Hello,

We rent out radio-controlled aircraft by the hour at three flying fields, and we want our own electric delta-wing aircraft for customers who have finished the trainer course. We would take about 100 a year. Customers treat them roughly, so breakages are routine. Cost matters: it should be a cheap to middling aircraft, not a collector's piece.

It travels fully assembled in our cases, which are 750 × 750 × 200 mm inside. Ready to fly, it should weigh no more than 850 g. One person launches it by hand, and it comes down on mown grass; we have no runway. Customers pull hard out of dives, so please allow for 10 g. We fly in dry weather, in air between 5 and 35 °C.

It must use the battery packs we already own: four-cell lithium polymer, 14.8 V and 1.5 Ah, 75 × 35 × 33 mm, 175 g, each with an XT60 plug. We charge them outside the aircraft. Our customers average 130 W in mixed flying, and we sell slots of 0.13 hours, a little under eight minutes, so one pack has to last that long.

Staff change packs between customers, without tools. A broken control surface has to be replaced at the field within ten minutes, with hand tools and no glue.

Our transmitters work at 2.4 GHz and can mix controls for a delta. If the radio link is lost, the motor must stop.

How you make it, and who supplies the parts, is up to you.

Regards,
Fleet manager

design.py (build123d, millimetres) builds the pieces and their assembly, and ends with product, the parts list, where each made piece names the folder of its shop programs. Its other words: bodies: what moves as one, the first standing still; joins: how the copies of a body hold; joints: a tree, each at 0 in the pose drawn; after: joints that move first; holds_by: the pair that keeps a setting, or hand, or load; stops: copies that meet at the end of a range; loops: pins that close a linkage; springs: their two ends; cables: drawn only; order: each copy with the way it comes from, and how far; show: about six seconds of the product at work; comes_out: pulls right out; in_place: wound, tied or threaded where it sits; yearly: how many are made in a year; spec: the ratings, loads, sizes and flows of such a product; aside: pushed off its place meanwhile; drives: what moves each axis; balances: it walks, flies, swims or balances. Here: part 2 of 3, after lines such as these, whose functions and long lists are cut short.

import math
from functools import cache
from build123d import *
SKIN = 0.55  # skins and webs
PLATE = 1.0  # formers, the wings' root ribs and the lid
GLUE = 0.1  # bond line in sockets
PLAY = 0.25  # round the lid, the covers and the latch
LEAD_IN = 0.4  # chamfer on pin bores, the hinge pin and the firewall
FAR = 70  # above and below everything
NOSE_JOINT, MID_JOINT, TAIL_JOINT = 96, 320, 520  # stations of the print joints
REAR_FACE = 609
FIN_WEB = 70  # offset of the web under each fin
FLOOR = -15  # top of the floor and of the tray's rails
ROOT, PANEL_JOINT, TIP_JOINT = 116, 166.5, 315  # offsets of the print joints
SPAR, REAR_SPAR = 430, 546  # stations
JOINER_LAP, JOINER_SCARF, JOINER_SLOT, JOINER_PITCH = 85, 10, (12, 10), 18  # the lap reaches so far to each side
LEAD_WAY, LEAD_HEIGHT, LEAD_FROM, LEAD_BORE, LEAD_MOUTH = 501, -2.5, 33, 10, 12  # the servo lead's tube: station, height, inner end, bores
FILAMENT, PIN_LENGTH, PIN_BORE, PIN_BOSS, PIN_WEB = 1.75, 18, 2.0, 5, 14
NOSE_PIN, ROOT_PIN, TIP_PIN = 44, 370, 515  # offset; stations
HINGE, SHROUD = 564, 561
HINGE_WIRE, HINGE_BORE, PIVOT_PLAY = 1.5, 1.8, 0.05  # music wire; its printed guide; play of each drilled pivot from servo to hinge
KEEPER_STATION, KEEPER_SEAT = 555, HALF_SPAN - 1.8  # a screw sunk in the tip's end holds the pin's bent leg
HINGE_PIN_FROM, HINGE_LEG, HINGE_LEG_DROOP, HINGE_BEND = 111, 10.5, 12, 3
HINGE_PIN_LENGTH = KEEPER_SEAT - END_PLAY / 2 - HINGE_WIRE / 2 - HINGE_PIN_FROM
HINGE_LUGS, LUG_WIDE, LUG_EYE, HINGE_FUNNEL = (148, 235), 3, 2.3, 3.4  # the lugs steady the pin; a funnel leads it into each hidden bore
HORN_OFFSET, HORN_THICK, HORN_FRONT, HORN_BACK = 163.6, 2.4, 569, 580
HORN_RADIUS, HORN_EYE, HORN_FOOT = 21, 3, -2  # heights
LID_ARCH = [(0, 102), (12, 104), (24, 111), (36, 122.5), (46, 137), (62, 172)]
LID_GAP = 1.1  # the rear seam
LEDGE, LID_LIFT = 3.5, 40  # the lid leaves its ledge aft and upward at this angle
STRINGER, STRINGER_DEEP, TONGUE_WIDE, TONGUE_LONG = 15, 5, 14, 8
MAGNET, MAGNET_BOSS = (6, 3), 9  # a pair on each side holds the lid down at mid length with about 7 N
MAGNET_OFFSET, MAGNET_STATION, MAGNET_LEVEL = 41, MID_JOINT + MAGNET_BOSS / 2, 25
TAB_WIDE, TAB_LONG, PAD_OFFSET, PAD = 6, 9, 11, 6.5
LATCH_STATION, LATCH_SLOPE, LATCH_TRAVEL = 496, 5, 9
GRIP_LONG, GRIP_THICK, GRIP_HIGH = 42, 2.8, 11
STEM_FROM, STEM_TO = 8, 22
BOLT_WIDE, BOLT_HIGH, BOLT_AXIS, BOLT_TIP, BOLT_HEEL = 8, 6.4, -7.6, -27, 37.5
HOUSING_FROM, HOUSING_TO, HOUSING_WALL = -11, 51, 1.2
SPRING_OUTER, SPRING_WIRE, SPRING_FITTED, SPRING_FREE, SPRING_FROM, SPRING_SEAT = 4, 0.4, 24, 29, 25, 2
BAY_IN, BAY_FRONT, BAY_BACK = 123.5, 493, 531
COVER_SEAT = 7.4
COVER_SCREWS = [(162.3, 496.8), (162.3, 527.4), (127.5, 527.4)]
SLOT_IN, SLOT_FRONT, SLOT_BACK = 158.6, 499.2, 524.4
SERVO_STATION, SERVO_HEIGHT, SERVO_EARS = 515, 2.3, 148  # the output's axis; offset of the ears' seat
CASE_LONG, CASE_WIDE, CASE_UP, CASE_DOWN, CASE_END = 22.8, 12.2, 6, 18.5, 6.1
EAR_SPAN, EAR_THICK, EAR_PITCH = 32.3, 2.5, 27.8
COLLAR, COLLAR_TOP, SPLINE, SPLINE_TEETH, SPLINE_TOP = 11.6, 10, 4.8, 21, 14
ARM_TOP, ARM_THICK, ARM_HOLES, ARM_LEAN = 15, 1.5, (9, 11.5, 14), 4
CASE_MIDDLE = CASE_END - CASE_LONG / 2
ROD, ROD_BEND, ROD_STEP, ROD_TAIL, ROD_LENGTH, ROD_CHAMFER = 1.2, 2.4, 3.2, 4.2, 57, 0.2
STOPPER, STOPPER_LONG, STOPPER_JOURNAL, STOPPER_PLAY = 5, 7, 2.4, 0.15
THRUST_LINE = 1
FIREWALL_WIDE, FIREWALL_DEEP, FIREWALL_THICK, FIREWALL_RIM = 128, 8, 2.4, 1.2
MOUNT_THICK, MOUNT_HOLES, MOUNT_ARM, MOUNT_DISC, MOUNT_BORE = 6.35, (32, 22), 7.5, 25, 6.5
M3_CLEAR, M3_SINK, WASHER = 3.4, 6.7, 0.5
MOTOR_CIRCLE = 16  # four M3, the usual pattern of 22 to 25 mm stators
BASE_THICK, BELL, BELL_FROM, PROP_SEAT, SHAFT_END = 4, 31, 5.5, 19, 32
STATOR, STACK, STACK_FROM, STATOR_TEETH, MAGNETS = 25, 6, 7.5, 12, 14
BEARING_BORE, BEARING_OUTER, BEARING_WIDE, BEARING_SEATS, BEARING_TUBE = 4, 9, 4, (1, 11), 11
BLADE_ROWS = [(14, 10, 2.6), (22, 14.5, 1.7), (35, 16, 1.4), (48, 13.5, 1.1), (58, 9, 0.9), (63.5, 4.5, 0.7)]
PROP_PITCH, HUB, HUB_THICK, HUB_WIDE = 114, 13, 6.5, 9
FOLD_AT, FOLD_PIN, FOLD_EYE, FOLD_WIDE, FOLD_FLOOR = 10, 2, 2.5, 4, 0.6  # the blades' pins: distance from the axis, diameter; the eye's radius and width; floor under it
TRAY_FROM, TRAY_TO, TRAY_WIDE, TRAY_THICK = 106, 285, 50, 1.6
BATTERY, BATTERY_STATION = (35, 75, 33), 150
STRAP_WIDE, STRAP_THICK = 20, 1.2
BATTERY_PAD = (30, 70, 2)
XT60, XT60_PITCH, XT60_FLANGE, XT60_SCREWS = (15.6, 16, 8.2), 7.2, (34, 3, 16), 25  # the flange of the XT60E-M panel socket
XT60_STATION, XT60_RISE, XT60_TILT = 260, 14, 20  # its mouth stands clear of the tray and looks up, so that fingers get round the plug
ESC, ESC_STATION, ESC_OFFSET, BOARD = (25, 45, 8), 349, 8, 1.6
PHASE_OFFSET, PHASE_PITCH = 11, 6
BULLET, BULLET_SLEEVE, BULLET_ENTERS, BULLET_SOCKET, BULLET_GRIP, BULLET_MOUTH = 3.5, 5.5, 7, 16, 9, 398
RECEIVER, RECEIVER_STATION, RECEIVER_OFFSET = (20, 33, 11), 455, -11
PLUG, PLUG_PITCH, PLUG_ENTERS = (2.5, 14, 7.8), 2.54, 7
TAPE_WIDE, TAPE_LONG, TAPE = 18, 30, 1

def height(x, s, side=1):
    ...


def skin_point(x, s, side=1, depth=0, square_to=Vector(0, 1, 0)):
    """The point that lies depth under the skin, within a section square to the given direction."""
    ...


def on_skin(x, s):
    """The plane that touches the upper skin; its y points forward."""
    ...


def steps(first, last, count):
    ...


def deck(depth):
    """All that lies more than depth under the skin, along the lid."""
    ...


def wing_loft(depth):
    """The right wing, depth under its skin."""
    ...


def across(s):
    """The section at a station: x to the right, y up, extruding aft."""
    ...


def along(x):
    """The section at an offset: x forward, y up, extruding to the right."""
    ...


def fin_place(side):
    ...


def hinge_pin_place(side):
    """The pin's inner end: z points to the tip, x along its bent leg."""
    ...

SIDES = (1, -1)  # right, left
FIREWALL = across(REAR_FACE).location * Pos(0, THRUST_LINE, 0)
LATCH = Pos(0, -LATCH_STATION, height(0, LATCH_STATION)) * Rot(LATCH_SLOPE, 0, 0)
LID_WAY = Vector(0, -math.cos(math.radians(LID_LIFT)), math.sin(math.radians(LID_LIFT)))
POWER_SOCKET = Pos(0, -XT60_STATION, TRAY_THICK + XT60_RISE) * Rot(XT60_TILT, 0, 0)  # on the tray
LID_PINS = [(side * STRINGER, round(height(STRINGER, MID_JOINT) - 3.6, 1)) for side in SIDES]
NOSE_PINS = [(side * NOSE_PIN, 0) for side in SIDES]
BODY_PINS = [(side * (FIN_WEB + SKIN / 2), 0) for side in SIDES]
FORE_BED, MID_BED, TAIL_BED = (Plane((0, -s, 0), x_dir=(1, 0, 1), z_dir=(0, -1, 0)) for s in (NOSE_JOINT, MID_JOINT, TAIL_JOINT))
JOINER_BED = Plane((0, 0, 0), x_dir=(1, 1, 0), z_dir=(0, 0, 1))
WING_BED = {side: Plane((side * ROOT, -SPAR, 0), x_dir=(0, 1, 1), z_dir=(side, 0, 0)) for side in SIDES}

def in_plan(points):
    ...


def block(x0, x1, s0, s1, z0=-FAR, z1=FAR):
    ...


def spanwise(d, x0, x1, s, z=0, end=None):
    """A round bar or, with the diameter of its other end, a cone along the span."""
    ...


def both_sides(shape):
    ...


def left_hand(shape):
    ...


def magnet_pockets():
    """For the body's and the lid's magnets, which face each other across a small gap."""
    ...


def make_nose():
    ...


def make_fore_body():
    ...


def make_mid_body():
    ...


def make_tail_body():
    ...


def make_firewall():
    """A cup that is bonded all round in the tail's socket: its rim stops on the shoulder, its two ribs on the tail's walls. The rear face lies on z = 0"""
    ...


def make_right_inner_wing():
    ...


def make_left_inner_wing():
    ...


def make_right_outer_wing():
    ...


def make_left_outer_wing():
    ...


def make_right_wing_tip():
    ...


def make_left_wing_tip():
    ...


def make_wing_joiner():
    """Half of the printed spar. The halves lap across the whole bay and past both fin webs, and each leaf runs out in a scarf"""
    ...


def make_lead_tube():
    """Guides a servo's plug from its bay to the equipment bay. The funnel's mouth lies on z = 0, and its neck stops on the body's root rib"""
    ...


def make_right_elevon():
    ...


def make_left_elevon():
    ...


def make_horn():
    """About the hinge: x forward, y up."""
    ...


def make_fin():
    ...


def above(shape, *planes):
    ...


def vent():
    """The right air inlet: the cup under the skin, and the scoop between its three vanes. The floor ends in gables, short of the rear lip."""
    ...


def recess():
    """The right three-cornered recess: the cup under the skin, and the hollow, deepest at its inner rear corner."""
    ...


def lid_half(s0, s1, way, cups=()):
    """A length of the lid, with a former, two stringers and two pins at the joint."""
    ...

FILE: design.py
def make_front_lid():
    (vent_cup, scoop), (recess_cup, hollow) = vent(), recess()
    edge, half = LID_ARCH[0][1] + LEDGE + 1, TONGUE_WIDE / 2
    ledge = height(half, edge) - 2 * PLATE - GLUE
    with BuildPart() as tongue:  # slants forward under the front ledge
        with BuildSketch(along(0)):
            Polygon([(run * LID_WAY.Y - edge, run * LID_WAY.Z + ledge - drop)
                     for run, drop in ((-TONGUE_LONG, 0), (-TONGUE_LONG, 2), (1.5 - TONGUE_LONG, 3.2), (16, 3.2), (16, 0))], align=None)
        extrude(amount=half, both=True)
    with BuildPart() as lid:
        add(lid_half(NOSE_JOINT, MID_JOINT, -1, [tongue.part, *both_sides(vent_cup), *both_sides(recess_cup)]))
        rim = [face for face in lid.faces().filter_by(GeomType.EXTRUSION) if face.bounding_box().diagonal > FAR]
        chamfer([face.edges().sort_by(SortBy.LENGTH)[-2:].sort_by(Axis.Z)[0] for face in rim], PLATE / 2)  # leads the lid into its recess
        add(above(tongue.part, Plane((0, 0, ledge - PLATE), z_dir=(0, 0, -1))))  # its tip reaches ahead of the lid's edge
        add(both_sides(scoop) + both_sides(hollow), mode=Mode.SUBTRACT)
    return lid.part


def make_rear_lid():
    with BuildPart() as pad:  # laps over the seam, just clear of the tail
        with BuildSketch(Plane.XY.offset(-PLATE / 2)), Locations((0, -1)):
            Circle(PAD / 2)
        extrude(amount=2 * PLATE)
        fillet(pad.edges().sort_by(Axis.Z)[-1], 1)
        with Locations((0, 0, GLUE)):
            Box(2 * PAD, PAD, PAD, align=(Align.CENTER, Align.MAX, Align.MAX), mode=Mode.SUBTRACT)
    boss = block(MAGNET_OFFSET - MAGNET_BOSS / 2, MAGNET_OFFSET + MAGNET_BOSS / 2, MID_JOINT - 2 * PLATE, MID_JOINT + MAGNET_BOSS, MAGNET_LEVEL)
    with BuildPart() as lid:
        add(lid_half(MID_JOINT, TAIL_JOINT - LID_GAP, 1, both_sides(boss)))
        add(magnet_pockets(), mode=Mode.SUBTRACT)
        with Locations([on_skin(side * PAD_OFFSET, TAIL_JOINT - LID_GAP - PLAY) for side in SIDES]):
            add(pad.part)
        add(stem_slot(PLAY).moved(LATCH), mode=Mode.SUBTRACT)
    return lid.part


def stem_slot(over=0):
    """The slot in which the grip's stem runs; its ends in the housing are the bolt's stops."""
    half = GRIP_THICK / 2 + PLAY
    return block(-half, half, -STEM_TO - LATCH_TRAVEL - over, -STEM_FROM + over, BOLT_AXIS, 3)


def make_latch_housing():
    """A tunnel glued under the lid"""
    half, low = BOLT_WIDE / 2 + PLAY + HOUSING_WALL, BOLT_AXIS - BOLT_HIGH / 2 - PLAY - HOUSING_WALL
    seat = SPRING_FROM + SPRING_FITTED
    with BuildPart() as housing:
        add(block(-half, half, -HOUSING_TO, -HOUSING_FROM, low, 3))
        add(deck(PLATE).moved(LATCH.inverse()), mode=Mode.INTERSECT)
        with BuildSketch(across(SPRING_SEAT - seat)), Locations((0, BOLT_AXIS)):
            Rectangle(BOLT_WIDE + 2 * PLAY, BOLT_HIGH + 2 * PLAY)
        extrude(amount=FAR, mode=Mode.SUBTRACT)
        with BuildSketch(across(-seat)), Locations((0, BOLT_AXIS)):
            Circle(SPRING_OUTER / 2 + PLAY)
        extrude(amount=2 * SPRING_SEAT, mode=Mode.SUBTRACT)
        add(stem_slot(), mode=Mode.SUBTRACT)
    return housing.part


def make_latch_bolt():
    """Its nose is ramped to clear the keep, and its heel is bored to guide the spring"""
    top, low = BOLT_AXIS + BOLT_HIGH / 2, BOLT_AXIS - BOLT_HIGH / 2
    with BuildPart() as bolt:
        with BuildSketch(along(0)):
            Polygon((BOLT_HEEL, low), (BOLT_HEEL, top), (BOLT_TIP, top), (BOLT_TIP, top - 1), (BOLT_TIP + BOLT_HIGH - 1, low), align=None)
        extrude(amount=BOLT_WIDE / 2, both=True)
        with BuildSketch(across(-BOLT_HEEL)), Locations((0, BOLT_AXIS)):
            Circle(SPRING_OUTER / 2 + PLAY)
        extrude(amount=BOLT_HEEL - SPRING_FROM, mode=Mode.SUBTRACT)
        half = GRIP_THICK / 2 + GLUE
        add(block(-half, half, -STEM_TO - GLUE, -STEM_FROM + GLUE, BOLT_AXIS - 1.2, 0), mode=Mode.SUBTRACT)
    return bolt.part


def make_latch_grip():
    clear, foot = 2 * PLAY, BOLT_AXIS - 1.2
    with BuildPart() as grip:
        with BuildSketch(along(0)):
            with BuildLine():
                Polyline((0, GRIP_HIGH), (2, clear), (STEM_FROM, clear), (STEM_FROM, foot), (STEM_TO, foot), (STEM_TO, clear), (GRIP_LONG, clear), (GRIP_LONG, clear + 1))
                RadiusArc((0, GRIP_HIGH), (GRIP_LONG, clear + 1), 100)
            make_face()
        extrude(amount=GRIP_THICK / 2, both=True)
        chamfer(grip.edges().filter_by(Axis.X).group_by(Axis.Z)[0], 0.5)
        fillet(grip.edges().filter_by(Axis.X).sort_by(Axis.Z)[-1], 1.5)
    return grip.part


def tube(outer, bore, length):
    with BuildPart() as piece:
        with BuildSketch():
            Circle(outer / 2)
            if bore:
                Circle(bore / 2, mode=Mode.SUBTRACT)
        extrude(amount=length)
    return piece.part


def make_latch_spring():
    return tube(SPRING_OUTER, SPRING_OUTER - 2 * SPRING_WIRE, SPRING_FITTED)


def make_alignment_pin():
    return tube(FILAMENT, 0, PIN_LENGTH)


def make_hinge_pin():
    """Music wire along z. With the keeper screw out, it is drawn by its bent leg to change an elevon"""
    with BuildPart() as pin:
        with BuildLine(Plane.XZ) as path:
            FilletPolyline((0, 0), (0, HINGE_PIN_LENGTH), (HINGE_LEG, HINGE_PIN_LENGTH), radius=HINGE_BEND)
        with BuildSketch():
            Circle(HINGE_WIRE / 2)
        sweep(path=path.line)
        chamfer(pin.faces().filter_by(GeomType.PLANE).edges(), LEAD_IN)
    return pin.part


# Servo bays and linkage

def screw_seat(x, s):
    return round(height(x, s) - 0.5, 1)


@cache
def make_right_servo_frame():
    """Three walls and a post for each screw, glued on the lower skin"""
    x0, x1, s0, s1 = BAY_IN + GLUE, PANEL_JOINT - GLUE, BAY_FRONT + GLUE, BAY_BACK - GLUE
    post, wall = 6.6, 1.2
    with BuildPart() as frame:
        with BuildSketch(Plane.XY.offset(COVER_SEAT)), Locations(((x0 + x1) / 2, -(s0 + s1) / 2)):
            Rectangle(x1 - x0, s1 - s0)
            with Locations((0, wall)):
                Rectangle(x1 - x0 - 2 * wall, s1 - s0, mode=Mode.SUBTRACT)
            with Locations([(i * (x1 - x0 - post) / 2, j * (s1 - s0 - post) / 2) for i, j in ((1, 1), (1, -1), (-1, -1))]):
                Rectangle(post, post)
        extrude(amount=-FAR)
        add(wing_loft(SKIN + GLUE), mode=Mode.INTERSECT)
        add(block(ROOT, x0 + 2 * wall, BAY_FRONT, LEAD_WAY + LEAD_MOUTH / 2, -FAR, LEAD_HEIGHT + LEAD_BORE / 2), mode=Mode.SUBTRACT)
        with Locations([(x, -s, COVER_SEAT) for x, s in COVER_SCREWS]):
            Hole(0.8, 9)
    return frame.part


def make_left_servo_frame():
    return left_hand(make_right_servo_frame())


@cache
def make_right_servo_cover():
    top = SERVO_HEIGHT + CASE_WIDE / 2 + GLUE
    ears = [SERVO_STATION + CASE_MIDDLE + way * EAR_PITCH / 2 for way in SIDES]
    with BuildPart() as cover:
        add(wing_loft(0))
        add(block(BAY_IN + PLAY, PANEL_JOINT - PLAY, BAY_FRONT + PLAY, BAY_BACK - PLAY, COVER_SEAT), mode=Mode.INTERSECT)
        fillet(cover.faces().sort_by(Axis.Y)[-1].edges().sort_by(Axis.Z)[-1], 0.4)
        # Bed for the servo's side, with 1 mm to spare under its base, and for its ears
        for heel, long in ((SERVO_EARS - CASE_DOWN - 1, SERVO_STATION + CASE_END + 1 - BAY_FRONT), (SERVO_EARS - 16, EAR_SPAN + 1)):
            with BuildSketch(across(BAY_FRONT)):
                Polygon((heel - 2, top - 2), (SLOT_IN + 1.7, top - 2), (SLOT_IN - 0.3, top), (heel, top), align=None)
            extrude(amount=long, mode=Mode.SUBTRACT)
        with BuildSketch(*[across(s) for s in ears]):  # lugs for its ears
            Polygon((SERVO_EARS - 15.5, top + 0.3), (SERVO_EARS - 6.5, SERVO_HEIGHT - 2.5), (SERVO_EARS, SERVO_HEIGHT - 2.5), (SERVO_EARS, top + 0.3), align=None)
        extrude(amount=2.3, both=True)
        add([spanwise(1.6, SERVO_EARS - 6.5, SERVO_EARS, s, SERVO_HEIGHT) for s in ears], mode=Mode.SUBTRACT)
        with BuildSketch():  # slot for the arm
            Polygon(in_plan([(SLOT_IN, SLOT_FRONT + 2), (SLOT_IN, SLOT_BACK), (PANEL_JOINT, SLOT_BACK), (PANEL_JOINT, SLOT_FRONT)]), align=None)
        extrude(amount=FAR, both=True, mode=Mode.SUBTRACT)
        with Locations([(x, -s, screw_seat(x, s) + 2) for x, s in COVER_SCREWS]):
            CounterBoreHole(1.2, 2.1, 2, 8)
    return cover.part


def make_left_servo_cover():
    return left_hand(make_right_servo_cover())


def make_pushrod():
    """The Z-bend lies along z in the servo's arm, and the rod runs along x."""
    with BuildPart() as rod:
        with BuildLine(Plane.XZ) as path:
            FilletPolyline((-ROD_TAIL, ROD_STEP), (0, ROD_STEP), (0, -ROD_STEP), (ROD_LENGTH, -ROD_STEP), radius=ROD_BEND)
        with BuildSketch(Plane((-ROD_TAIL, 0, ROD_STEP), z_dir=(1, 0, 0))):
            Circle(ROD / 2)
        sweep(path=path.line)
        chamfer(rod.faces().filter_by(GeomType.PLANE).edges(), ROD_CHAMFER)
    return rod.part


# Motor mount and battery tray

def mount_outline():
    with BuildSketch() as outline:
        Circle(MOUNT_DISC / 2)
        for side in SIDES:
            SlotCenterToCenter(math.hypot(*MOUNT_HOLES), MOUNT_ARM, rotation=side * math.degrees(math.atan2(MOUNT_HOLES[1], MOUNT_HOLES[0])))
        fillet([v for v in outline.vertices() if abs(math.hypot(v.X, v.Y) - MOUNT_DISC / 2) < 0.01 and abs(v.Y) > 0.01], 2)
    return outline.sketch


def make_motor_mount():
    with BuildPart() as mount:
        extrude(mount_outline(), MOUNT_THICK)
        Hole(MOUNT_BORE / 2)
        with GridLocations(*MOUNT_HOLES, 2, 2):
            Hole(M3_CLEAR / 2)
        with Locations(Rot(180, 0, 0)), PolarLocations(MOTOR_CIRCLE / 2, 4, 45):
            CounterSinkHole(M3_CLEAR / 2, M3_SINK / 2, counter_sink_angle=90)
    return mount.part


def make_battery_tray():
    """Long slots let the strap move with the battery to set the balance"""
    with BuildPart() as posts:  # the power socket lies between them, and its flange is screwed to their faces
        seat, half = POWER_SOCKET * Pos(0, -XT60_FLANGE[1], 0), (XT60_SCREWS - XT60[0]) / 2 - 2 * PLAY
        with BuildSketch(*(Plane(seat * along(side * XT60_SCREWS / 2).location) for side in SIDES)):
            Polygon((0, half), (-9, half), (-26, -XT60_RISE), (0, -XT60_RISE), align=None)
        extrude(amount=half, both=True)
        with Locations(seat * Rot(-90, 0, 0)), GridLocations(XT60_SCREWS, 0, 2, 1):
            CounterSinkHole(1.15, 1.15 + LEAD_IN, 8, 90)
        split(bisect_by=Plane.XY.offset(TRAY_THICK))
    with BuildPart() as tray:
        with BuildSketch():
            with Locations((0, -(TRAY_FROM + TRAY_TO) / 2)):
                RectangleRounded(TRAY_WIDE, TRAY_TO - TRAY_FROM, 6)
            with Locations((0, -BATTERY_STATION)), GridLocations(BATTERY[0] + 2, 0, 2, 1):
                Rectangle(2, STRAP_WIDE + 30, mode=Mode.SUBTRACT)
            with Locations((0, 31 - XT60_STATION)):
                RectangleRounded(28, 38, 6, mode=Mode.SUBTRACT)
        extrude(amount=TRAY_THICK)
        add(posts.part)
    return tray.part


# Bought units

ON_TOP, UNDER = (Align.CENTER, Align.CENTER, Align.MIN), (Align.CENTER, Align.CENTER, Align.MAX)


def make_servo_case():
    """The ears' seat lies on z = 0, and the output turns about z."""
    with BuildPart() as case:
        with BuildSketch(Plane.XY.offset(-CASE_DOWN)), Locations((CASE_MIDDLE, 0)):
            RectangleRounded(CASE_LONG, CASE_WIDE, 0.6)
        extrude(amount=CASE_UP + CASE_DOWN)
        with BuildSketch(Plane.XY.offset(3.6), Plane.XY.offset(-10.2)), Locations((CASE_MIDDLE, 0)):  # seams of gear cover and floor
            Rectangle(CASE_LONG + 1, CASE_WIDE + 1)
            Rectangle(CASE_LONG - 0.5, CASE_WIDE - 0.5, mode=Mode.SUBTRACT)
        extrude(amount=0.25, mode=Mode.SUBTRACT)
        with BuildSketch(), Locations((CASE_MIDDLE, 0)):
            RectangleRounded(EAR_SPAN, CASE_WIDE, 1)
            with GridLocations(EAR_PITCH, 0, 2, 1):
                Circle(1, mode=Mode.SUBTRACT)
        extrude(amount=EAR_THICK)
        with BuildSketch():
            Circle(COLLAR / 2)
            with Locations((-6.6, 0)):
                Circle(2.8)
        extrude(amount=COLLAR_TOP)
        with Locations((0, 0, COLLAR_TOP)):
            Hole(SPLINE / 2 + 0.05, 4)
        with Locations((CASE_END, 0, 4 - CASE_DOWN)):  # the lead's outlet
            Box(3, 3.9, 1.7, mode=Mode.SUBTRACT)
    return case.part


def spline_section():
    with BuildSketch() as section:
        Circle(SPLINE / 2)
        with PolarLocations(SPLINE / 2, SPLINE_TEETH):
            Rectangle(0.35, 0.35, rotation=45, mode=Mode.SUBTRACT)
    return section.sketch


def make_servo_output():
    with BuildPart() as output:
        with Locations((0, 0, COLLAR_TOP + 0.4)):
            Cylinder(SPLINE / 2, 4.4, align=UNDER)
        extrude(Plane.XY.offset(COLLAR_TOP) * spline_section(), SPLINE_TOP - COLLAR_TOP)
        with Locations((0, 0, SPLINE_TOP)):
            Hole(1, 5)
    return output.part


def make_servo_arm():
    tip = ARM_HOLES[-1]
    with BuildPart() as arm:
        with Locations((0, 0, ARM_TOP)):
            Cylinder(SPLINE / 2 + 1.2, ARM_TOP - COLLAR_TOP - 0.5, align=UNDER)
        with BuildSketch(Plane.XY.offset(ARM_TOP - ARM_THICK)):
            Polygon((0, -2.4), (tip, -1.7), (tip, 1.7), (0, 2.4), align=None)
            with Locations((tip, 0)):
                Circle(1.7)
            with Locations([(r, 0) for r in ARM_HOLES]):  # opened with a drill to suit the rod
                Circle((ROD + PIVOT_PLAY) / 2, mode=Mode.SUBTRACT)
        extrude(amount=ARM_THICK)
        extrude(spline_section(), SPLINE_TOP, mode=Mode.SUBTRACT)
        Hole(1.1)
    return arm.part


def make_stopper():
    """A barrel whose journal turns in the horn, about z = 0; the pushrod crosses it, and a set screw clamps the rod."""
    shoulder = HORN_THICK / 2 + STOPPER_PLAY
    with BuildPart() as stopper:
        Cylinder(STOPPER_JOURNAL / 2, 2 * shoulder)
        Cylinder(1, shoulder + 2.4, align=ON_TOP)
        with Locations((0, 0, -shoulder)):
            Cylinder(STOPPER / 2, STOPPER_LONG, align=UNDER)
        chamfer(stopper.edges().sort_by(Axis.Z)[0], 0.3)
        with Locations((0, 0, ROD_IN_STOPPER - 0.05)):
            Cylinder(ROD / 2 + 0.05, 2 * STOPPER, rotation=(0, 90, 0), mode=Mode.SUBTRACT)
            Cylinder(1.5, STOPPER_LONG, align=UNDER, mode=Mode.SUBTRACT)
    return stopper.part


def make_motor_base():
    with BuildPart() as base:
        with BuildSketch():
            Circle(STATOR / 2)
            with PolarLocations(STATOR / 2, 4):
                Circle(4.2, mode=Mode.SUBTRACT)
            with PolarLocations(MOTOR_CIRCLE / 2, 4, 45):
                Circle(1.5, mode=Mode.SUBTRACT)
        extrude(amount=BASE_THICK)
        Cylinder(BEARING_TUBE / 2, BEARING_SEATS[1] + BEARING_WIDE, align=ON_TOP)
        Hole(BEARING_OUTER / 2 - 0.6)
        Cylinder(BEARING_OUTER / 2, BEARING_SEATS[0] + BEARING_WIDE, align=ON_TOP, mode=Mode.SUBTRACT)
        with Locations((0, 0, BEARING_SEATS[1])):
            Cylinder(BEARING_OUTER / 2, BEARING_WIDE, align=ON_TOP, mode=Mode.SUBTRACT)
    return base.part


def make_motor_stator():
    with BuildPart() as stator:
        with BuildSketch(Plane.XY.offset(STACK_FROM)):  # laminations: shoes, teeth and hub
            Circle(STATOR / 2)
            Circle(STATOR / 2 - 0.8, mode=Mode.SUBTRACT)
            with PolarLocations(STATOR / 2, STATOR_TEETH, 180 / STATOR_TEETH):
                Rectangle(3, 1.3, mode=Mode.SUBTRACT)
            with PolarLocations(9, STATOR_TEETH):
                Rectangle(6, 1.8)
            Circle(BEARING_TUBE / 2 + 1.4)
            Circle(BEARING_TUBE / 2, mode=Mode.SUBTRACT)
        extrude(amount=STACK)
        teeth = [Plane(Rot(0, 0, turn) * Pos(7.2, 0, STACK_FROM + STACK / 2) * Plane.YZ.location) for turn in steps(0, 360, STATOR_TEETH)[:-1]]
        with BuildSketch(*teeth):  # coils
            RectangleRounded(3.6, STACK + 3, 1.4)
        extrude(amount=4.2)
    return stator.part


def make_motor_bearing():
    return tube(BEARING_OUTER, BEARING_BORE + 0.04, BEARING_WIDE)


def make_motor_bell():
    top, ring_in, collar = PROP_SEAT - 0.8, BELL / 2 - 1, BEARING_SEATS[1] + BEARING_WIDE + 0.05
    with BuildPart() as bell:
        with BuildSketch(Plane.XZ) as half:
            Polygon((0, 0.2), (2.7, 0.2), (2.7, BEARING_SEATS[0] - 0.05), (BEARING_BORE / 2, BEARING_SEATS[0] - 0.05), (BEARING_BORE / 2, collar), (2.8, collar),
                    (2.8, top - 1.8), (ring_in - 1.5, top - 2.4), (ring_in, top - 4), (ring_in, BELL_FROM), (BELL / 2, BELL_FROM), (BELL / 2, top - 1),
                    (5.5, top), (5.5, PROP_SEAT), (2.5, PROP_SEAT), (2.5, SHAFT_END - 0.5), (2, SHAFT_END), (0, SHAFT_END), align=None)
            fillet(half.vertices().group_by(Axis.X)[-1].sort_by(Axis.Y)[-1], 3)
        revolve(axis=Axis.Z)
        with BuildSketch(Plane.XY.offset(collar)), PolarLocations(9.2, 6, 30):  # windows between six spokes
            RectangleRounded(5, 6, 1.8)
        extrude(amount=5, mode=Mode.SUBTRACT)
        with BuildSketch(Plane.XY.offset(STACK_FROM)):  # magnets
            Circle(ring_in + 0.3)
            Circle(STATOR / 2 + 0.25, mode=Mode.SUBTRACT)
            with PolarLocations(ring_in, MAGNETS):
                Rectangle(6, 1.2, mode=Mode.SUBTRACT)
        extrude(amount=STACK)
    return bell.part


def make_propeller_hub():
    """Two forks with their pins. The floor under each blade's root keeps it from swinging forward; aft it is free to fold"""
    half = FOLD_WIDE / 2 + PIVOT_PLAY
    with BuildPart() as hub:
        Cylinder(HUB / 2, HUB_THICK, align=ON_TOP)
        with BuildSketch(along(0)), Locations((0, HUB_THICK / 2)):
            SlotCenterToCenter(2 * FOLD_AT, HUB_THICK)
        extrude(amount=HUB_WIDE / 2, both=True)
        add([block(-half, half, s, s + HUB, FOLD_FLOOR) for s in (HUB / 2 + 0.5, -1.5 * HUB - 0.5)], mode=Mode.SUBTRACT)
        add([spanwise(FOLD_PIN, 1 - HUB_WIDE / 2, HUB_WIDE / 2 - 1, side * FOLD_AT, HUB_THICK / 2) for side in SIDES])
        Hole(2.55)  # for the M5 shaft
    return hub.part


def make_propeller_blade():
    """A blade of constant pitch, opened out; it turns right-handed about z and drives the air toward +z."""
    sections = []
    for r, chord, thick in BLADE_ROWS:
        angle = min(math.atan(PROP_PITCH / (2 * math.pi * r)), math.radians(38))
        with BuildSketch(Plane((0, r, HUB_THICK / 2), x_dir=(math.cos(angle), 0, math.sin(angle)), z_dir=(0, 1, 0))) as section:
            Ellipse(chord / 2, thick / 2)
        sections.append(section.sketch.face())
    with BuildPart() as blade:
        loft(sections)
        with BuildSketch(along(0)), Locations((FOLD_AT, HUB_THICK / 2)):  # eye and shank
            Circle(FOLD_EYE)
            Rectangle(6, 2 * FOLD_EYE, align=(Align.MIN, Align.CENTER))
            Circle((FOLD_PIN + PIVOT_PLAY) / 2, mode=Mode.SUBTRACT)
        extrude(amount=FOLD_WIDE / 2, both=True)
    return blade.part


def make_battery():
    with BuildPart() as battery:
        Box(*BATTERY, align=ON_TOP)
        fillet(battery.edges(), 2)
    return battery.part


def make_battery_pad():
    with BuildPart() as pad:
        Box(*BATTERY_PAD, align=ON_TOP)
    return pad.part


def make_battery_strap():
    wide, high = BATTERY[0], BATTERY[2] + BATTERY_PAD[2]
    with BuildPart() as strap:
        with BuildSketch(Plane.XZ) as loop:
            with Locations((0, (high - TRAY_THICK) / 2)):
                Rectangle(wide + 2 * STRAP_THICK, high + TRAY_THICK + 2 * STRAP_THICK)
                fillet(loop.vertices().group_by(Axis.Y)[-1], 2 + STRAP_THICK)
                fillet(loop.vertices().group_by(Axis.Y)[0], STRAP_THICK)
                Rectangle(wide, high + TRAY_THICK, mode=Mode.SUBTRACT)
                fillet([v for v in loop.vertices() if abs(v.Y - high) < 0.01], 2)
        extrude(amount=STRAP_WIDE / 2, both=True)
    return strap.part


def xt60_section(inset):
    """The XT60's outline, keyed by two cut corners."""
    with BuildSketch(Plane.XZ) as section:
        Rectangle(XT60[0] - 2 * inset, XT60[2] - 2 * inset)
        chamfer(section.vertices().group_by(Axis.X)[0], 2.4 - 0.6 * inset)
    return section.sketch


def make_power_socket():
    """Its mouth lies on y = 0 and faces forward."""
    with BuildPart() as socket:
        extrude(xt60_section(0), XT60[1])
        with BuildSketch(Plane.XZ):
            RectangleRounded(XT60_FLANGE[0], XT60_FLANGE[2], 5)
            with GridLocations(XT60_SCREWS, 0, 2, 1):
                Circle(1.6, mode=Mode.SUBTRACT)
        extrude(amount=XT60_FLANGE[1])
        extrude(xt60_section(0.9), XT60[1] / 2, mode=Mode.SUBTRACT)
        with BuildSketch(across(1)), GridLocations(XT60_PITCH, 0, 2, 1):
            Circle(1.75)
        extrude(amount=XT60[1] / 2)
    return socket.part


def make_battery_plug():
    with BuildPart() as plug:
        extrude(xt60_section(0), -XT60[1] / 2)
        extrude(xt60_section(1), XT60[1] / 2 - 0.3)
        with BuildSketch(Plane.XZ), GridLocations(XT60_PITCH, 0, 2, 1):
            Circle(1.75)
        extrude(amount=XT60[1] / 2, mode=Mode.SUBTRACT)
    return plug.part


def make_speed_controller():
    """Board, two rows of MOSFETs, the regulator's two coils, solder pads, and the capacitor lying across the front."""
    wide, long, _ = ESC
    with BuildPart() as board:
        Box(wide, long, BOARD, align=ON_TOP)
        with Locations((0, -2, BOARD)), GridLocations(7.5, 12, 3, 2):
            Box(5, 6, 1, align=ON_TOP)
        with Locations((0, -2, BOARD)), GridLocations(11, 0, 2, 1):
            Box(4, 4, 1, align=ON_TOP)
        with Locations((PHASE_OFFSET - ESC_OFFSET, 2.5 - long / 2, BOARD)), GridLocations(PHASE_PITCH, 0, 3, 1):
            Box(3.5, 4, 2.4, align=ON_TOP)
        with Locations((0, long / 2 - 2, BOARD)), GridLocations(XT60_PITCH, 0, 2, 1):
            Box(4.5, 3.6, 3.4, align=ON_TOP)
        with Locations((0, long / 2 - 8.2, BOARD + 3.8)):
            Cylinder(4, 16, rotation=(0, 90, 0))
    return board.part


def make_heat_sink():
    wide, _, high = ESC
    with BuildPart() as sink:
        with Locations((0, -2, BOARD + 1)):
            Box(wide - 1, 22, 1.5, align=ON_TOP)
            with GridLocations((wide - 2) / 6, 0, 7, 1):
                Box(1, 22, high - BOARD - 1, align=ON_TOP)
    return sink.part


def make_bullet_socket():
    """In its sleeve; the mouth lies on z = 0."""
    with BuildPart() as socket:
        Cylinder(BULLET_SLEEVE / 2, BULLET_SOCKET, align=UNDER)
        Hole(BULLET / 2, BULLET_ENTERS + 1)
    return socket.part


def make_bullet_plug():
    with BuildPart() as plug:
        Cylinder(BULLET_SLEEVE / 2, BULLET_GRIP, align=ON_TOP)
        Cylinder(BULLET / 2, BULLET_ENTERS, align=UNDER)
        chamfer(plug.edges().sort_by(Axis.Z)[0], 0.5)
    return plug.part


def make_receiver():
    """Four three-pin headers lie in a well at its rear end."""
    with BuildPart() as receiver:
        Box(*RECEIVER)
        fillet(receiver.edges().filter_by(Axis.Y), 1.5)
        with BuildSketch(across(RECEIVER[1] / 2)):
            Rectangle(4 * PLUG_PITCH + 0.3, PLUG[2] + 0.3)
            with GridLocations(PLUG_PITCH, PLUG_PITCH, 4, 3):
                Circle(0.4, mode=Mode.SUBTRACT)
        extrude(amount=-PLUG_ENTERS, mode=Mode.SUBTRACT)
    return receiver.part


def make_servo_plug():
    with BuildPart() as plug:
        Box(*PLUG, align=(Align.CENTER, Align.MAX, Align.CENTER))
        chamfer(plug.edges().filter_by(Axis.Y).group_by(Axis.X)[0], 0.5)  # key
        with BuildSketch(Plane.XZ), GridLocations(0, PLUG_PITCH, 1, 3):
            Circle(0.4)
        extrude(amount=PLUG_ENTERS + 0.5, mode=Mode.SUBTRACT)
    return plug.part


def make_tape():
    with BuildPart() as tape:
        Box(TAPE_WIDE, TAPE_LONG, TAPE, align=ON_TOP)
    return tape.part


def turned(outline, key=0, key_deep=0):
    """A fastener from its half outline, with a hexagon socket in its top."""
    with BuildPart() as piece:
        with BuildSketch(Plane.XZ):
            Polygon(outline, align=None)
        revolve(axis=Axis.Z)
        if key:
            with BuildSketch(Plane.XY.offset(max(z for _, z in outline))):
                RegularPolygon(key / 2, 6, major_radius=False)
            extrude(amount=-key_deep, mode=Mode.SUBTRACT)
    return piece.part


def cross_head(outline):
    with BuildPart() as screw:
        add(turned(outline))
        with Locations((0, 0, outline[-1][1])), PolarLocations(0, 2, angular_range=180):
            Box(2, 0.5, 2, mode=Mode.SUBTRACT)
    return screw.part


def make_tapping_screw():
    return cross_head([(0, -8), (0.2, -8), (1, -6.4), (1, 0), (1.9, 0), (1.9, 0.95), (1.3, 1.66), (0, 1.66)])


def make_socket_screw():
    return cross_head([(0, -9.5), (0.3, -9.5), (1.45, -7.2), (1.45, 0), (2.75, 0), (2.75, 1.4), (1.9, 2.4), (0, 2.4)])


def make_magnet():
    return tube(MAGNET[0], 0, MAGNET[1])


def make_arm_screw():
    return cross_head([(0, -5), (0.75, -5), (1, -4.75), (1, 0), (2, 0), (2, 0.7), (1.2, 1.6), (0, 1.6)])


def make_mount_screw():
    return turned([(0, -12), (1.15, -12), (1.5, -11.64), (1.5, 0), (2.85, 0), (2.85, 0.25), (2.6, 0.66), (1.3, 1.65), (0, 1.65)], 2, 1.1)


def make_spring_washer():
    return tube(7, 3.2, WASHER)


def make_motor_screw():
    return turned([(0, -10), (1.2, -10), (1.5, -9.7), (1.5, -1.86), (3.35, 0), (0, 0)], 2, 1.3)


def make_set_screw():
    return turned([(0, -3), (1.15, -3), (1.5, -2.64), (1.5, 0), (0, 0)], 1.5, 1.2)


def make_insert():
    return turned([(1.5, -5), (2, -5), (2, 0), (1.5, 0)])


def nut(thread, flats, high, collar=0):
    with BuildPart() as piece:
        with BuildSketch():
            RegularPolygon(flats / 2, 6, major_radius=False)
        extrude(amount=high)
        if collar:
            with Locations((0, 0, high)):
                Cone(0.47 * flats, 0.4 * flats, collar, align=ON_TOP)
        Hole(thread / 2)
    return piece.part


def make_stopper_nut():
    return nut(2, 4, 1.6)


def make_propeller_nut():
    return nut(5, 8, 4.7, 1.5)



ALOFT = Pos(0, 0, BLADE_ROWS[-1][0] - THRUST_LINE)
MOTOR = FIREWALL * Pos(0, 0, MOUNT_THICK)

TRAY_TOP = FLOOR + TRAY_THICK
XT60_PLACE = Pos(0, 0, FLOOR) * POWER_SOCKET
ESC_AT = Vector(ESC_OFFSET, -ESC_STATION, FLOOR + TAPE)
RECEIVER_AT = Vector(RECEIVER_OFFSET, -RECEIVER_STATION, FLOOR + TAPE + RECEIVER[2] / 2)
BULLETS_AT = {k: Vector(PHASE_OFFSET + k * PHASE_PITCH, -BULLET_MOUTH, FLOOR + 0.7 * TAPE + BULLET_SLEEVE / 2) for k in (-1, 0, 1)}  # bedded in the foam
TAPES_AT = [(ESC_OFFSET, ESC_STATION), (RECEIVER_OFFSET, RECEIVER_STATION), (PHASE_OFFSET, BULLET_MOUTH - TAPE_LONG / 2)]
PLUGS_AT = [RECEIVER_AT + (k * PLUG_PITCH, PLUG_ENTERS - RECEIVER[1] / 2, 0) for k in (1.5, -0.5, -1.5)]  # right servo, left servo, throttle
ARM_WAY = Vector(0, math.sin(math.radians(ARM_LEAN)), math.cos(math.radians(ARM_LEAN)))
ARM_OFFSET = SERVO_EARS + ARM_TOP - ARM_THICK / 2
ARM_EYE = Vector(0, -SERVO_STATION, SERVO_HEIGHT) + ARM_WAY * ARM_HOLES[-1]
HORN_PIVOT = Vector(0, -HINGE, HORN_RADIUS)
ROD_WAY = (HORN_PIVOT - ARM_EYE).normalized()
ROD_IN_STOPPER = ARM_OFFSET - ROD_STEP - HORN_OFFSET
SPRING_PLACE = LATCH * Pos(0, SPRING_FROM, BOLT_AXIS) * Rot(-90, 0, 0)
MOUNT_PLACES = [FIREWALL * place for place in GridLocations(*MOUNT_HOLES, 2, 2)]
MOTOR_HOLES = list(PolarLocations(MOTOR_CIRCLE / 2, 4, 45))


def outboard(side, offset, at, x_dir):
    """A place on either wing whose z points to the tip."""
    return Plane(Vector(at) + (side * offset, 0, 0), x_dir=x_dir, z_dir=(side, 0, 0)).location


SERVOS = [outboard(side, SERVO_EARS, (0, -SERVO_STATION, SERVO_HEIGHT), (0, -1, 0)) for side in SIDES]
ARMS = [outboard(side, SERVO_EARS, (0, -SERVO_STATION, SERVO_HEIGHT), ARM_WAY) for side in SIDES]
RODS = [outboard(side, ARM_OFFSET, ARM_EYE, ROD_WAY) for side in SIDES]
STOPPERS = [outboard(side, HORN_OFFSET, HORN_PIVOT, ROD_WAY) for side in SIDES]
WINGS = list(zip(SIDES, ("Right", "Left"), (1, 2)))  # side, its name, the number of its copies
# Glued joints: the piece that is there, the piece that comes, their joint face and its pins
JOINTS = [("Mid body-1", "Tail body-1", across(TAIL_JOINT), BODY_PINS),
          ("Mid body-1", "Fore body-1", across(MID_JOINT), BODY_PINS),
          ("Fore body-1", "Nose-1", across(NOSE_JOINT), NOSE_PINS),
          ("Rear lid-1", "Front lid-1", across(MID_JOINT), LID_PINS),
          *(joint for side, name, _ in WINGS for joint in (
              ("Mid body-1", f"{name} inner wing-1", along(side * ROOT), [(-ROOT_PIN, 0)]),
              ("Tail body-1", f"{name} inner wing-1", along(side * ROOT), [(-REAR_SPAR, 0)]),
              (f"{name} inner wing-1", f"{name} outer wing-1", along(side * PANEL_JOINT), [(-REAR_SPAR, 0)]),
              (f"{name} outer wing-1", f"{name} wing tip-1", along(side * TIP_JOINT), [(-TIP_PIN, 0), (-REAR_SPAR, 0)])))]
PINS = [(first, second, face.location * Pos(*at, -PIN_LENGTH / 2)) for first, second, face, pins in JOINTS for at in pins]

if __name__ == "__main__":
    fin, horn, joiner, pin, hinge_pin = make_fin(), make_horn(), make_wing_joiner(), make_alignment_pin(), make_hinge_pin()
    servo_case, servo_output, servo_arm, arm_screw = make_servo_case(), make_servo_output(), make_servo_arm(), make_arm_screw()
    pushrod, stopper, stopper_nut, set_screw = make_pushrod(), make_stopper(), make_stopper_nut(), make_set_screw()
    tapping_screw, mount_screw, motor_screw, insert = make_tapping_screw(), make_mount_screw(), make_motor_screw(), make_insert()
    bearing, servo_plug, tape = make_motor_bearing(), make_servo_plug(), make_tape()
    bullet_socket, bullet_plug, spring_washer = make_bullet_socket(), make_bullet_plug(), make_spring_washer()
    lead_tube, magnet, socket_screw, propeller_blade = make_lead_tube(), make_magnet(), make_socket_screw(), make_propeller_blade()
    assembly = Compound(children=[
        ALOFT * make_nose(),  # Nose-1
        ALOFT * FORE_BED.location * make_fore_body(),  # Fore body-1
        ALOFT * MID_BED.location * make_mid_body(),  # Mid body-1
        ALOFT * TAIL_BED.location * make_tail_body(),  # Tail body-1
        ALOFT * FIREWALL * make_firewall(),  # Firewall-1
        *[ALOFT * across(SPAR).location * Rot(0, turn, 0) * JOINER_BED.location * joiner for turn in (0, 180)],  # Wing joiner
        *[ALOFT * Pos(side * (BAY_IN - PLAY), -LEAD_WAY, LEAD_HEIGHT) * Rot(0, -90 * side, 0) * lead_tube for side in SIDES],  # Lead tube
        ALOFT * WING_BED[1].location * make_right_inner_wing(),  # Right inner wing-1
        ALOFT * WING_BED[-1].location * make_left_inner_wing(),  # Left inner wing-1
        ALOFT * make_right_outer_wing(),  # Right outer wing-1
        ALOFT * make_left_outer_wing(),  # Left outer wing-1
        ALOFT * make_right_wing_tip(),  # Right wing tip-1
        ALOFT * make_left_wing_tip(),  # Left wing tip-1
        *[ALOFT * place * pin for _, _, place in PINS],  # Alignment pin
        *[ALOFT * fin_place(side) * fin for side in SIDES],  # Fin
        ALOFT * make_right_elevon(),  # Right elevon-1
        ALOFT * make_left_elevon(),  # Left elevon-1
        *[ALOFT * hinge_pin_place(side) * hinge_pin for side in SIDES],  # Hinge pin
        *[ALOFT * outboard(side, KEEPER_SEAT, (0, -KEEPER_STATION, 0), (0, 1, 0)) * tapping_screw for side in SIDES],  # Keeper screw
        *[ALOFT * along(side * HORN_OFFSET).location * Pos(-HINGE, 0, 0) * horn for side in SIDES],  # Horn
        ALOFT * make_right_servo_frame(),  # Right servo frame-1
        ALOFT * make_left_servo_frame(),  # Left servo frame-1
        ALOFT * make_right_servo_cover(),  # Right servo cover-1
        ALOFT * make_left_servo_cover(),  # Left servo cover-1
        *[ALOFT * Pos(side * x, -s, screw_seat(x, s)) * tapping_screw for side in SIDES for x, s in COVER_SCREWS],  # Cover screw
        *[ALOFT * place * servo_case for place in SERVOS],  # Servo case
        *[ALOFT * place * servo_output for place in ARMS],  # Servo output
        *[ALOFT * place * servo_arm for place in ARMS],  # Servo arm
        *[ALOFT * place * Pos(0, 0, ARM_TOP) * arm_screw for place in ARMS],  # Arm screw
        *[ALOFT * place * Pos(CASE_MIDDLE + way * EAR_PITCH / 2, 0, EAR_THICK) * tapping_screw for place in SERVOS for way in SIDES],  # Servo screw
        *[ALOFT * place * pushrod for place in RODS],  # Pushrod
        *[ALOFT * place * stopper for place in STOPPERS],  # Stopper
        *[ALOFT * place * Pos(0, 0, HORN_THICK / 2 + STOPPER_PLAY) * stopper_nut for place in STOPPERS],  # Stopper nut, thread lock
        *[ALOFT * place * Pos(0, 0, ROD_IN_STOPPER - ROD / 2 - 3) * Rot(180, 0, 0) * set_screw for place in STOPPERS],  # Set screw, thread lock
        ALOFT * make_front_lid(),  # Front lid-1
        ALOFT * make_rear_lid(),  # Rear lid-1
        *[ALOFT * Pos(side * MAGNET_OFFSET, -MAGNET_STATION, z) * magnet for z in (MAGNET_LEVEL - PLAY - MAGNET[1], MAGNET_LEVEL) for side in SIDES],  # Magnet
        ALOFT * LATCH * make_latch_housing(),  # Latch housing-1
        ALOFT * LATCH * make_latch_bolt(),  # Latch bolt-1
        ALOFT * LATCH * make_latch_grip(),  # Latch grip-1
        ALOFT * SPRING_PLACE * make_latch_spring(),  # Latch spring-1
        *[ALOFT * place * insert for place in MOUNT_PLACES],  # Insert
        ALOFT * FIREWALL * make_motor_mount(),  # Motor mount-1
        *[ALOFT * place * Pos(0, 0, MOUNT_THICK) * spring_washer for place in MOUNT_PLACES],  # Spring washer
        *[ALOFT * place * Pos(0, 0, MOUNT_THICK + WASHER) * mount_screw for place in MOUNT_PLACES],  # Mount screw
        *[ALOFT * FIREWALL * place * Rot(180, 0, 0) * motor_screw for place in MOTOR_HOLES],  # Motor screw, thread lock
        ALOFT * MOTOR * make_motor_base(),  # Motor base-1
        ALOFT * MOTOR * make_motor_stator(),  # Motor stator-1
        *[ALOFT * MOTOR * Pos(0, 0, z) * bearing for z in BEARING_SEATS],  # Motor bearing
        ALOFT * MOTOR * make_motor_bell(),  # Motor bell-1
        ALOFT * MOTOR * Pos(0, 0, PROP_SEAT) * make_propeller_hub(),  # Propeller hub-1
        *[ALOFT * MOTOR * Pos(0, 0, PROP_SEAT) * Rot(0, 0, turn) * propeller_blade for turn in (0, 180)],  # Propeller blade
        ALOFT * MOTOR * Pos(0, 0, PROP_SEAT + HUB_THICK) * make_propeller_nut(),  # Propeller nut-1
        ALOFT * Pos(0, 0, FLOOR) * make_battery_tray(),  # Battery tray-1
        ALOFT * Pos(0, -BATTERY_STATION, TRAY_TOP) * make_battery_pad(),  # Battery pad-1
        ALOFT * Pos(0, -BATTERY_STATION, TRAY_TOP + BATTERY_PAD[2]) * make_battery(),  # Battery-1
        ALOFT * Pos(0, -BATTERY_STATION, TRAY_TOP) * make_battery_strap(),  # Battery strap-1
        ALOFT * XT60_PLACE * make_battery_plug(),  # Battery plug-1
        ALOFT * XT60_PLACE * make_power_socket(),  # Power socket-1
        *[ALOFT * XT60_PLACE * Pos(side * XT60_SCREWS / 2, 0, 0) * Rot(-90, 0, 0) * socket_screw for side in SIDES],  # Socket screw
        *[ALOFT * Pos(x, -s, FLOOR) * tape for x, s in TAPES_AT],  # Tape
        ALOFT * Pos(ESC_AT) * make_speed_controller(),  # Speed controller-1
        ALOFT * Pos(ESC_AT) * make_heat_sink(),  # Heat sink-1
        *[ALOFT * Pos(at) * Plane.XZ.location * bullet_socket for at in BULLETS_AT.values()],  # Bullet socket
        *[ALOFT * Pos(at) * Plane.XZ.location * bullet_plug for at in BULLETS_AT.values()],  # Bullet plug
        ALOFT * Pos(RECEIVER_AT) * make_receiver(),  # Receiver-1
        *[ALOFT * Pos(at) * servo_plug for at in PLUGS_AT],  # Servo plug
    ])


def aloft(point):
    return list(ALOFT.position + Vector(point))


def copies(name, count, first=1):
    return [f"{name}-{k}" for k in range(first, first + count)]


def put(names, way, travel):
    return {"put": [names] if isinstance(names, str) else names, "from": list(way), "travel": travel}


def pinned_on(piece, way, travel):
    """The pins of a joint, then the piece that goes over them."""
    return [put([f"Alignment pin-{k}" for k, (_, second, _) in enumerate(PINS, 1) if second == piece], way, PIN_LENGTH), put(piece, way, travel)]


def thread(male, d, pitch, z0, z1, x=0, y=0):
    return {"male": male, "d": d, "pitch": pitch, "from": [x, y, z0], "to": [x, y, z1]}


def cable(d, colour, *way):
    return {"d": d, "finish": f"{colour} plastic", "through": [["airframe", aloft(point), list(heading)] for point, heading in way]}


UP, DOWN, FORWARD, AFT = (0, 0, 1), (0, 0, -1), (0, 1, 0), (0, -1, 0)
LATCH_WAY, LATCH_UP, XT60_WAY = Plane(LATCH).y_dir, Plane(LATCH).z_dir, Plane(XT60_PLACE).y_dir
CORE, CORES = 1.1, [(-1, "brown"), (0, "red"), (1, "orange")]  # ground, 5 V, signal
GREY = "#a9a9a9 plastic"
SERVO_UNIT = "micro servo MG90S type, metal gears, potentiometer, 0.18 N m at 4.8 V"
MOTOR_UNIT = "brushless outrunner motor 2506, 1950 KV, shaft 5, 16.8 V 35 A"
ESC_UNIT = "brushless speed controller ESC 40 A, 2 to 4 cells, with 5 V 3 A regulator, low-voltage cut-off and brake"
PROPELLER_UNIT = "folding propeller 5 x 4.5 for a pusher, two blades, bore 5, rated above 24000 rpm"
SHELLS = ["Nose", "Fore body", "Mid body", "Tail body", "Lead tube", "Fin", "Front lid", "Rear lid",
          *(f"{name} {piece}" for _, name, _ in WINGS for piece in ("inner wing", "outer wing", "wing tip", "elevon"))]
FITTINGS = ["Wing joiner", "Horn", "Latch housing", "Latch bolt", "Latch grip", "Battery tray", *(f"{name} servo {piece}" for _, name, _ in WINGS for piece in ("frame", "cover"))]


def servo_core(side, plug, k, colour):
    """One of a servo lead's three cores: it turns under the servo and runs inboard through the tube to its plug."""
    outlet, s, shift = SERVO_EARS - CASE_DOWN + 4, SERVO_STATION + CASE_END, k * CORE
    return cable(CORE, colour, ((side * outlet, 1 - s, SERVO_HEIGHT - shift), AFT), ((side * outlet, shift - s - 3.5, -2.2), DOWN),
                 ((side * (outlet - 0.5), 1 - s, shift - 6.7), (-0.2 * side, 1, 0)),
                 *(((side * x, -LEAD_WAY, LEAD_HEIGHT + shift - sag), (-side, 0, 0)) for x, sag in ((BAY_IN, 3), (ROOT - 10, 0), (FIN_WEB, 0), (LEAD_FROM - 3, 0))),
                 (plug + (0, -PLUG[1], k * PLUG_PITCH), FORWARD))


def throttle_core(k, colour):
    end, z = PLUGS_AT[2] - (0, PLUG[1], 0), FLOOR + 3 + k * CORE
    return cable(CORE, colour, (ESC_AT + (k * CORE - 9, -ESC[1] / 2, BOARD), AFT), ((-JOINER_PITCH, -SPAR, k * CORE + 1), AFT),
                 ((end.X - 12, -RECEIVER_STATION, k * CORE + 1), (-0.3, -1, -0.2)), ((end.X - 16, end.Y - 4, z + 3), AFT),
                 ((end.X - 8, end.Y - 12, z + 2), (1, 0, 0)), (end + (0, 0, k * PLUG_PITCH), FORWARD))


def phase_wires(k):
    """From the controller to a bullet socket, and from its plug through the spar and the firewall to the motor."""
    at, z, base = BULLETS_AT[k], THRUST_LINE - 2.4 * k, REAR_FACE + MOUNT_THICK
    return [cable(2, "black", ((at.X, ESC_AT.Y + 0.5 - ESC[1] / 2, ESC_AT.Z + BOARD + 1.2), AFT), (at + (0, BULLET_SOCKET, 0), AFT)),
            cable(2, "black", (at - (0, BULLET_GRIP, 0), AFT), ((JOINER_PITCH + 2.4 * k, -SPAR, -2.5), (0, -1, 0.1)),
                  ((at.X, -LEAD_WAY, FLOOR + 4), AFT), ((20 + 3 * k, -HINGE, z - 4), (0.2, -1, 0.15)),
                  ((27, FIREWALL_THICK - REAR_FACE, z), AFT), ((17, -base - 2.6, z), (-1, 0, 0)), ((9.2, -base - 2.6, z), (-1, 0, 0)))]


def power_wires(side, colour):
    pole = Vector(side * XT60_PITCH / 2, 0, 0)
    mouth = XT60_PLACE.position + pole
    return [cable(3.2, colour, ((side * 10, -BATTERY_STATION - BATTERY[1] / 2, TRAY_TOP + 22), AFT), (mouth + XT60_WAY * XT60[1] / 2, -XT60_WAY)),
            cable(3.2, colour, (mouth - XT60_WAY * XT60[1], -XT60_WAY), (pole + (ESC_OFFSET, -MID_JOINT, FLOOR + 5), AFT), (ESC_AT + pole + (0, ESC[1] / 2, BOARD + 1.8), AFT))]


product = {
    "name": "Delta wing RC aircraft",
    "yearly": 100,
    "pieces": {
        **{name: {"folder": name.lower().replace(" ", "_"), "material": "PLA", "finish": GREY} for name in SHELLS + FITTINGS},
        "Firewall": {"folder": "firewall", "material": "PETG", "finish": GREY},
        "Alignment pin": {"folder": "alignment_pin", "material": "PLA", "finish": "white plastic"},
        "Hinge pin": {"folder": "hinge_pin", "material": "spring steel", "finish": "steel"},
        "Pushrod": {"folder": "pushrod", "material": "spring steel", "finish": "steel"},
        "Latch spring": {"folder": "latch_spring", "material": "stainless steel 304", "finish": "stainless steel"},
        "Motor mount": {"folder": "motor_mount", "material": "aluminium 6061-T6", "finish": "aluminium"},
        "Servo case": {"bought": SERVO_UNIT, "material": "pa6, glass-filled", "finish": "black plastic", "grams": 12.7},
        "Servo output": {"bought": SERVO_UNIT, "material": "brass", "finish": "brass", "grams": 0.7, "threads": [thread(False, 2, 0.4, SPLINE_TOP, SPLINE_TOP - 5)]},
        "Servo arm": {"bought": SERVO_UNIT, "material": "pom", "finish": "black plastic", "grams": 0.3},
        "Arm screw": {"bought": "ISO7045 M2x5", "finish": "blackened steel"},
        "Servo screw": {"bought": "TAPPING 2x8", "finish": "blackened steel"},
        "Cover screw": {"bought": "TAPPING 2x8", "finish": "blackened steel"},
        "Keeper screw": {"bought": "TAPPING 2x8", "finish": "blackened steel"},
        "Socket screw": {"bought": "TAPPING 2.9x9.5", "finish": "blackened steel"},
        "Magnet": {"bought": "MAGNET 6x3"},
        "Stopper": {"bought": "linkage stopper for 1.2 mm pushrod", "material": "brass", "finish": "nickel", "grams": 0.9,
                    "threads": [thread(True, 2, 0.4, HORN_THICK / 2 + STOPPER_PLAY, HORN_THICK / 2 + STOPPER_PLAY + 2.4),
                                thread(False, 3, 0.5, -HORN_THICK / 2 - STOPPER_PLAY - STOPPER_LONG, ROD_IN_STOPPER)]},
        "Stopper nut, thread lock": {"bought": "ISO4032 M2"},
        "Set screw, thread lock": {"bought": "ISO4026 M3x3"},
        "Insert": {"bought": "INSERT M3x5"},
        "Spring washer": {"bought": "DIN137 M3"},
        "Mount screw": {"bought": "ISO7380 M3x12"},
        "Motor screw, thread lock": {"bought": "ISO10642 M3x10"},
        "Motor base": {"bought": MOTOR_UNIT, "material": "aluminium 7075", "finish": "aluminium", "grams": 5,
                       "threads": [thread(False, 3, 0.5, 0, BASE_THICK, hole.position.X, hole.position.Y) for hole in MOTOR_HOLES]},
        "Motor stator": {"bought": MOTOR_UNIT, "material": "copper on silicon steel", "finish": "copper", "grams": 16},
        "Motor bearing": {"bought": MOTOR_UNIT, "material": "bearing steel", "finish": "steel", "grams": 1},
        "Motor bell": {"bought": MOTOR_UNIT, "material": "aluminium and steel", "finish": "chrome", "grams": 16, "threads": [thread(True, 5, 0.8, PROP_SEAT, SHAFT_END)]},
        "Propeller hub": {"bought": PROPELLER_UNIT, "material": "PA6-GF30", "finish": "black plastic", "grams": 2},
        "Propeller blade": {"bought": PROPELLER_UNIT, "material": "PA6-GF30", "finish": "black plastic", "grams": 1.1},
        "Propeller nut": {"bought": "ISO7040 M5"},
        "Battery": {"bought": "lithium polymer battery pack 4S, 14.8 V, 1.5 Ah, 75 C", "material": "lithium polymer", "finish": "blue plastic", "grams": 175},
        "Battery pad": {"bought": "self-adhesive hook-and-loop pad 30 x 70, both halves", "material": "fabric", "finish": "black fabric", "grams": 2},
        "Battery strap": {"bought": "hook-and-loop strap 20 x 200", "material": "fabric", "finish": "black fabric", "grams": 3},
        "Battery plug": {"bought": "XT60 connector, female, 60 A", "material": "PA6", "finish": "yellow plastic", "grams": 3.5},
        "Power socket": {"bought": "XT60E-M panel connector, male, 60 A", "material": "PA6", "finish": "yellow plastic", "grams": 5},
        "Speed controller": {"bought": ESC_UNIT, "material": "FR4", "finish": "green plastic", "grams": 31},
        "Heat sink": {"bought": ESC_UNIT, "material": "aluminium", "finish": "aluminium", "grams": 4},
        "Bullet socket": {"bought": "bullet connector 3.5 mm, female, sleeved, 40 A", "material": "brass", "finish": "black plastic", "grams": 0.8},
        "Bullet plug": {"bought": "bullet connector 3.5 mm, male, sleeved, 40 A", "material": "brass", "finish": "black plastic", "grams": 0.7},
        "Receiver": {"bought": "radio receiver 2.4 GHz, 4 channels, 5 V, with failsafe", "material": "ABS", "finish": "black plastic", "grams": 7},
        "Servo plug": {"bought": "servo plug, 3 pins at 2.54 mm, 3 A", "material": "PA6", "finish": "black plastic", "grams": 0.4},
        "Tape": {"bought": "double-sided foam tape 18 x 30 x 1", "material": "foam", "finish": "dark grey foam", "grams": 0.3},
    },
    "bodies": {
        "airframe": ["Mid body-1"],
        "rotor": ["Motor bell-1", "Propeller hub-1", *copies("Propeller blade", 2), "Propeller nut-1"],  # the blades are shown open
        "lid": ["Front lid-1", "Rear lid-1", "Latch housing-1", "Latch spring-1", *copies("Magnet", 2, 3),
                *(f"Alignment pin-{k}" for k, (first, _, _) in enumerate(PINS, 1) if first == "Rear lid-1")],
        "bolt": ["Latch bolt-1", "Latch grip-1"],
        **{f"{name.lower()} {body}": pieces for _, name, k in WINGS for body, pieces in (
            ("arm", [f"Servo output-{k}", f"Servo arm-{k}", f"Arm screw-{k}"]),
            ("pushrod", [f"Pushrod-{k}", f"Stopper-{k}", f"Stopper nut, thread lock-{k}", f"Set screw, thread lock-{k}"]),
            ("elevon", [f"{name} elevon-1", f"Horn-{k}"]))},
    },
    "joins": [
        *([first, second, "glue"] for first, second, _, _ in JOINTS),
        *([f"Alignment pin-{k}", piece, "glue"] for k, (*pair, _) in enumerate(PINS, 1) for piece in pair),
        *([*pair, "glue"] for _, name, k in WINGS for pair in (
            (f"Wing joiner-{k}", "Mid body-1"), (f"Wing joiner-{k}", f"{name} inner wing-1"), (f"Wing joiner-{k}", f"{name} outer wing-1"),
            (f"{name} servo frame-1", f"{name} inner wing-1"), (f"Horn-{k}", f"{name} elevon-1"), (f"Fin-{k}", "Mid body-1"), (f"Fin-{k}", "Tail body-1"),
            (f"Lead tube-{k}", "Mid body-1"), (f"Magnet-{k}", "Mid body-1"), (f"Magnet-{k + 2}", "Rear lid-1"))),
        *([*pair, "glue"] for pair in (
            ("Wing joiner-1", "Wing joiner-2"), ("Firewall-1", "Tail body-1"), ("Latch housing-1", "Rear lid-1"), ("Latch grip-1", "Latch bolt-1"),
            ("Battery tray-1", "Fore body-1"), ("Heat sink-1", "Speed controller-1"))),
        # Tapes and pad stick by their own adhesive
        *([name, "Mid body-1", "glue"] for name in copies("Tape", 3)), *(["Tape-3", name, "glue"] for name in copies("Bullet socket", 3)),
        ["Tape-1", "Speed controller-1", "glue"], ["Tape-2", "Receiver-1", "glue"], ["Battery pad-1", "Battery tray-1", "glue"],
        # The inserts are knurled and melted in
        *([name, "Firewall-1", "press"] for name in copies("Insert", 4)),
        # Plugs hold by their sprung contacts and are pulled by hand
        *([name, "Receiver-1", "press"] for name in copies("Servo plug", 3)),
        *([*pair, "press"] for pair in zip(copies("Bullet plug", 3), copies("Bullet socket", 3))),
        ["Battery plug-1", "Power socket-1", "press"],
        # Hook and loop close the strap, and keep the battery from sliding on its pad
        ["Battery strap-1", "Battery-1", "tie"], ["Battery strap-1", "Battery tray-1", "tie"],
    ],
    "joints": [
        {"name": "propeller", "type": "hinge", "on": "airframe", "moves": "rotor", "at": aloft((MOTOR * Pos(0, 0, STACK_FROM)).position), "axis": AFT},
        *(joint for side, name, k in WINGS for name in [name.lower()] for joint in (
            {"name": f"{name} servo", "type": "hinge", "on": "airframe", "moves": f"{name} arm", "axis": [1, 0, 0], "range": [-45, 45],  # the transmitter's end points
             "at": aloft((ARMS[k - 1] * Pos(0, 0, COLLAR_TOP)).position)},
            {"name": f"{name} pushrod", "type": "hinge", "on": f"{name} arm", "moves": f"{name} pushrod", "at": aloft(RODS[k - 1].position), "axis": [1, 0, 0]},
            {"name": f"{name} elevon", "type": "hinge", "on": "airframe", "moves": f"{name} elevon", "at": aloft((side * HINGE_LUGS[0], -HINGE, 0)), "axis": [1, 0, 0]})),
        # Shut, the lid is held by its tongue, magnets and bolt. Unlatched, it is free after about 20 mm and is carried off by hand
        {"name": "lid", "type": "slide", "on": "airframe", "moves": "lid", "at": aloft(skin_point(0, MID_JOINT)), "axis": list(LID_WAY), "range": [0, 300],
         "comes_out": True, "holds_by": "hand", "after": {"latch": LATCH_TRAVEL}},
        {"name": "latch", "type": "slide", "on": "lid", "moves": "bolt", "at": aloft(SPRING_PLACE.position), "axis": list(LATCH_WAY), "range": [0, LATCH_TRAVEL]},
    ],
    "loops": [{"between": [f"{name.lower()} pushrod", f"{name.lower()} elevon"], "at": aloft(STOPPERS[k - 1].position), "axis": [1, 0, 0]} for _, name, k in WINGS],
    "stops": [{"joint": "latch", "at": end, "between": ["Latch grip-1", "Latch housing-1"]} for end in (0, LATCH_TRAVEL)],
    "springs": [{"copy": "Latch spring-1", "from": ["bolt", aloft(SPRING_PLACE.position)], "to": ["lid", aloft((SPRING_PLACE * Pos(0, 0, SPRING_FITTED)).position)]}],
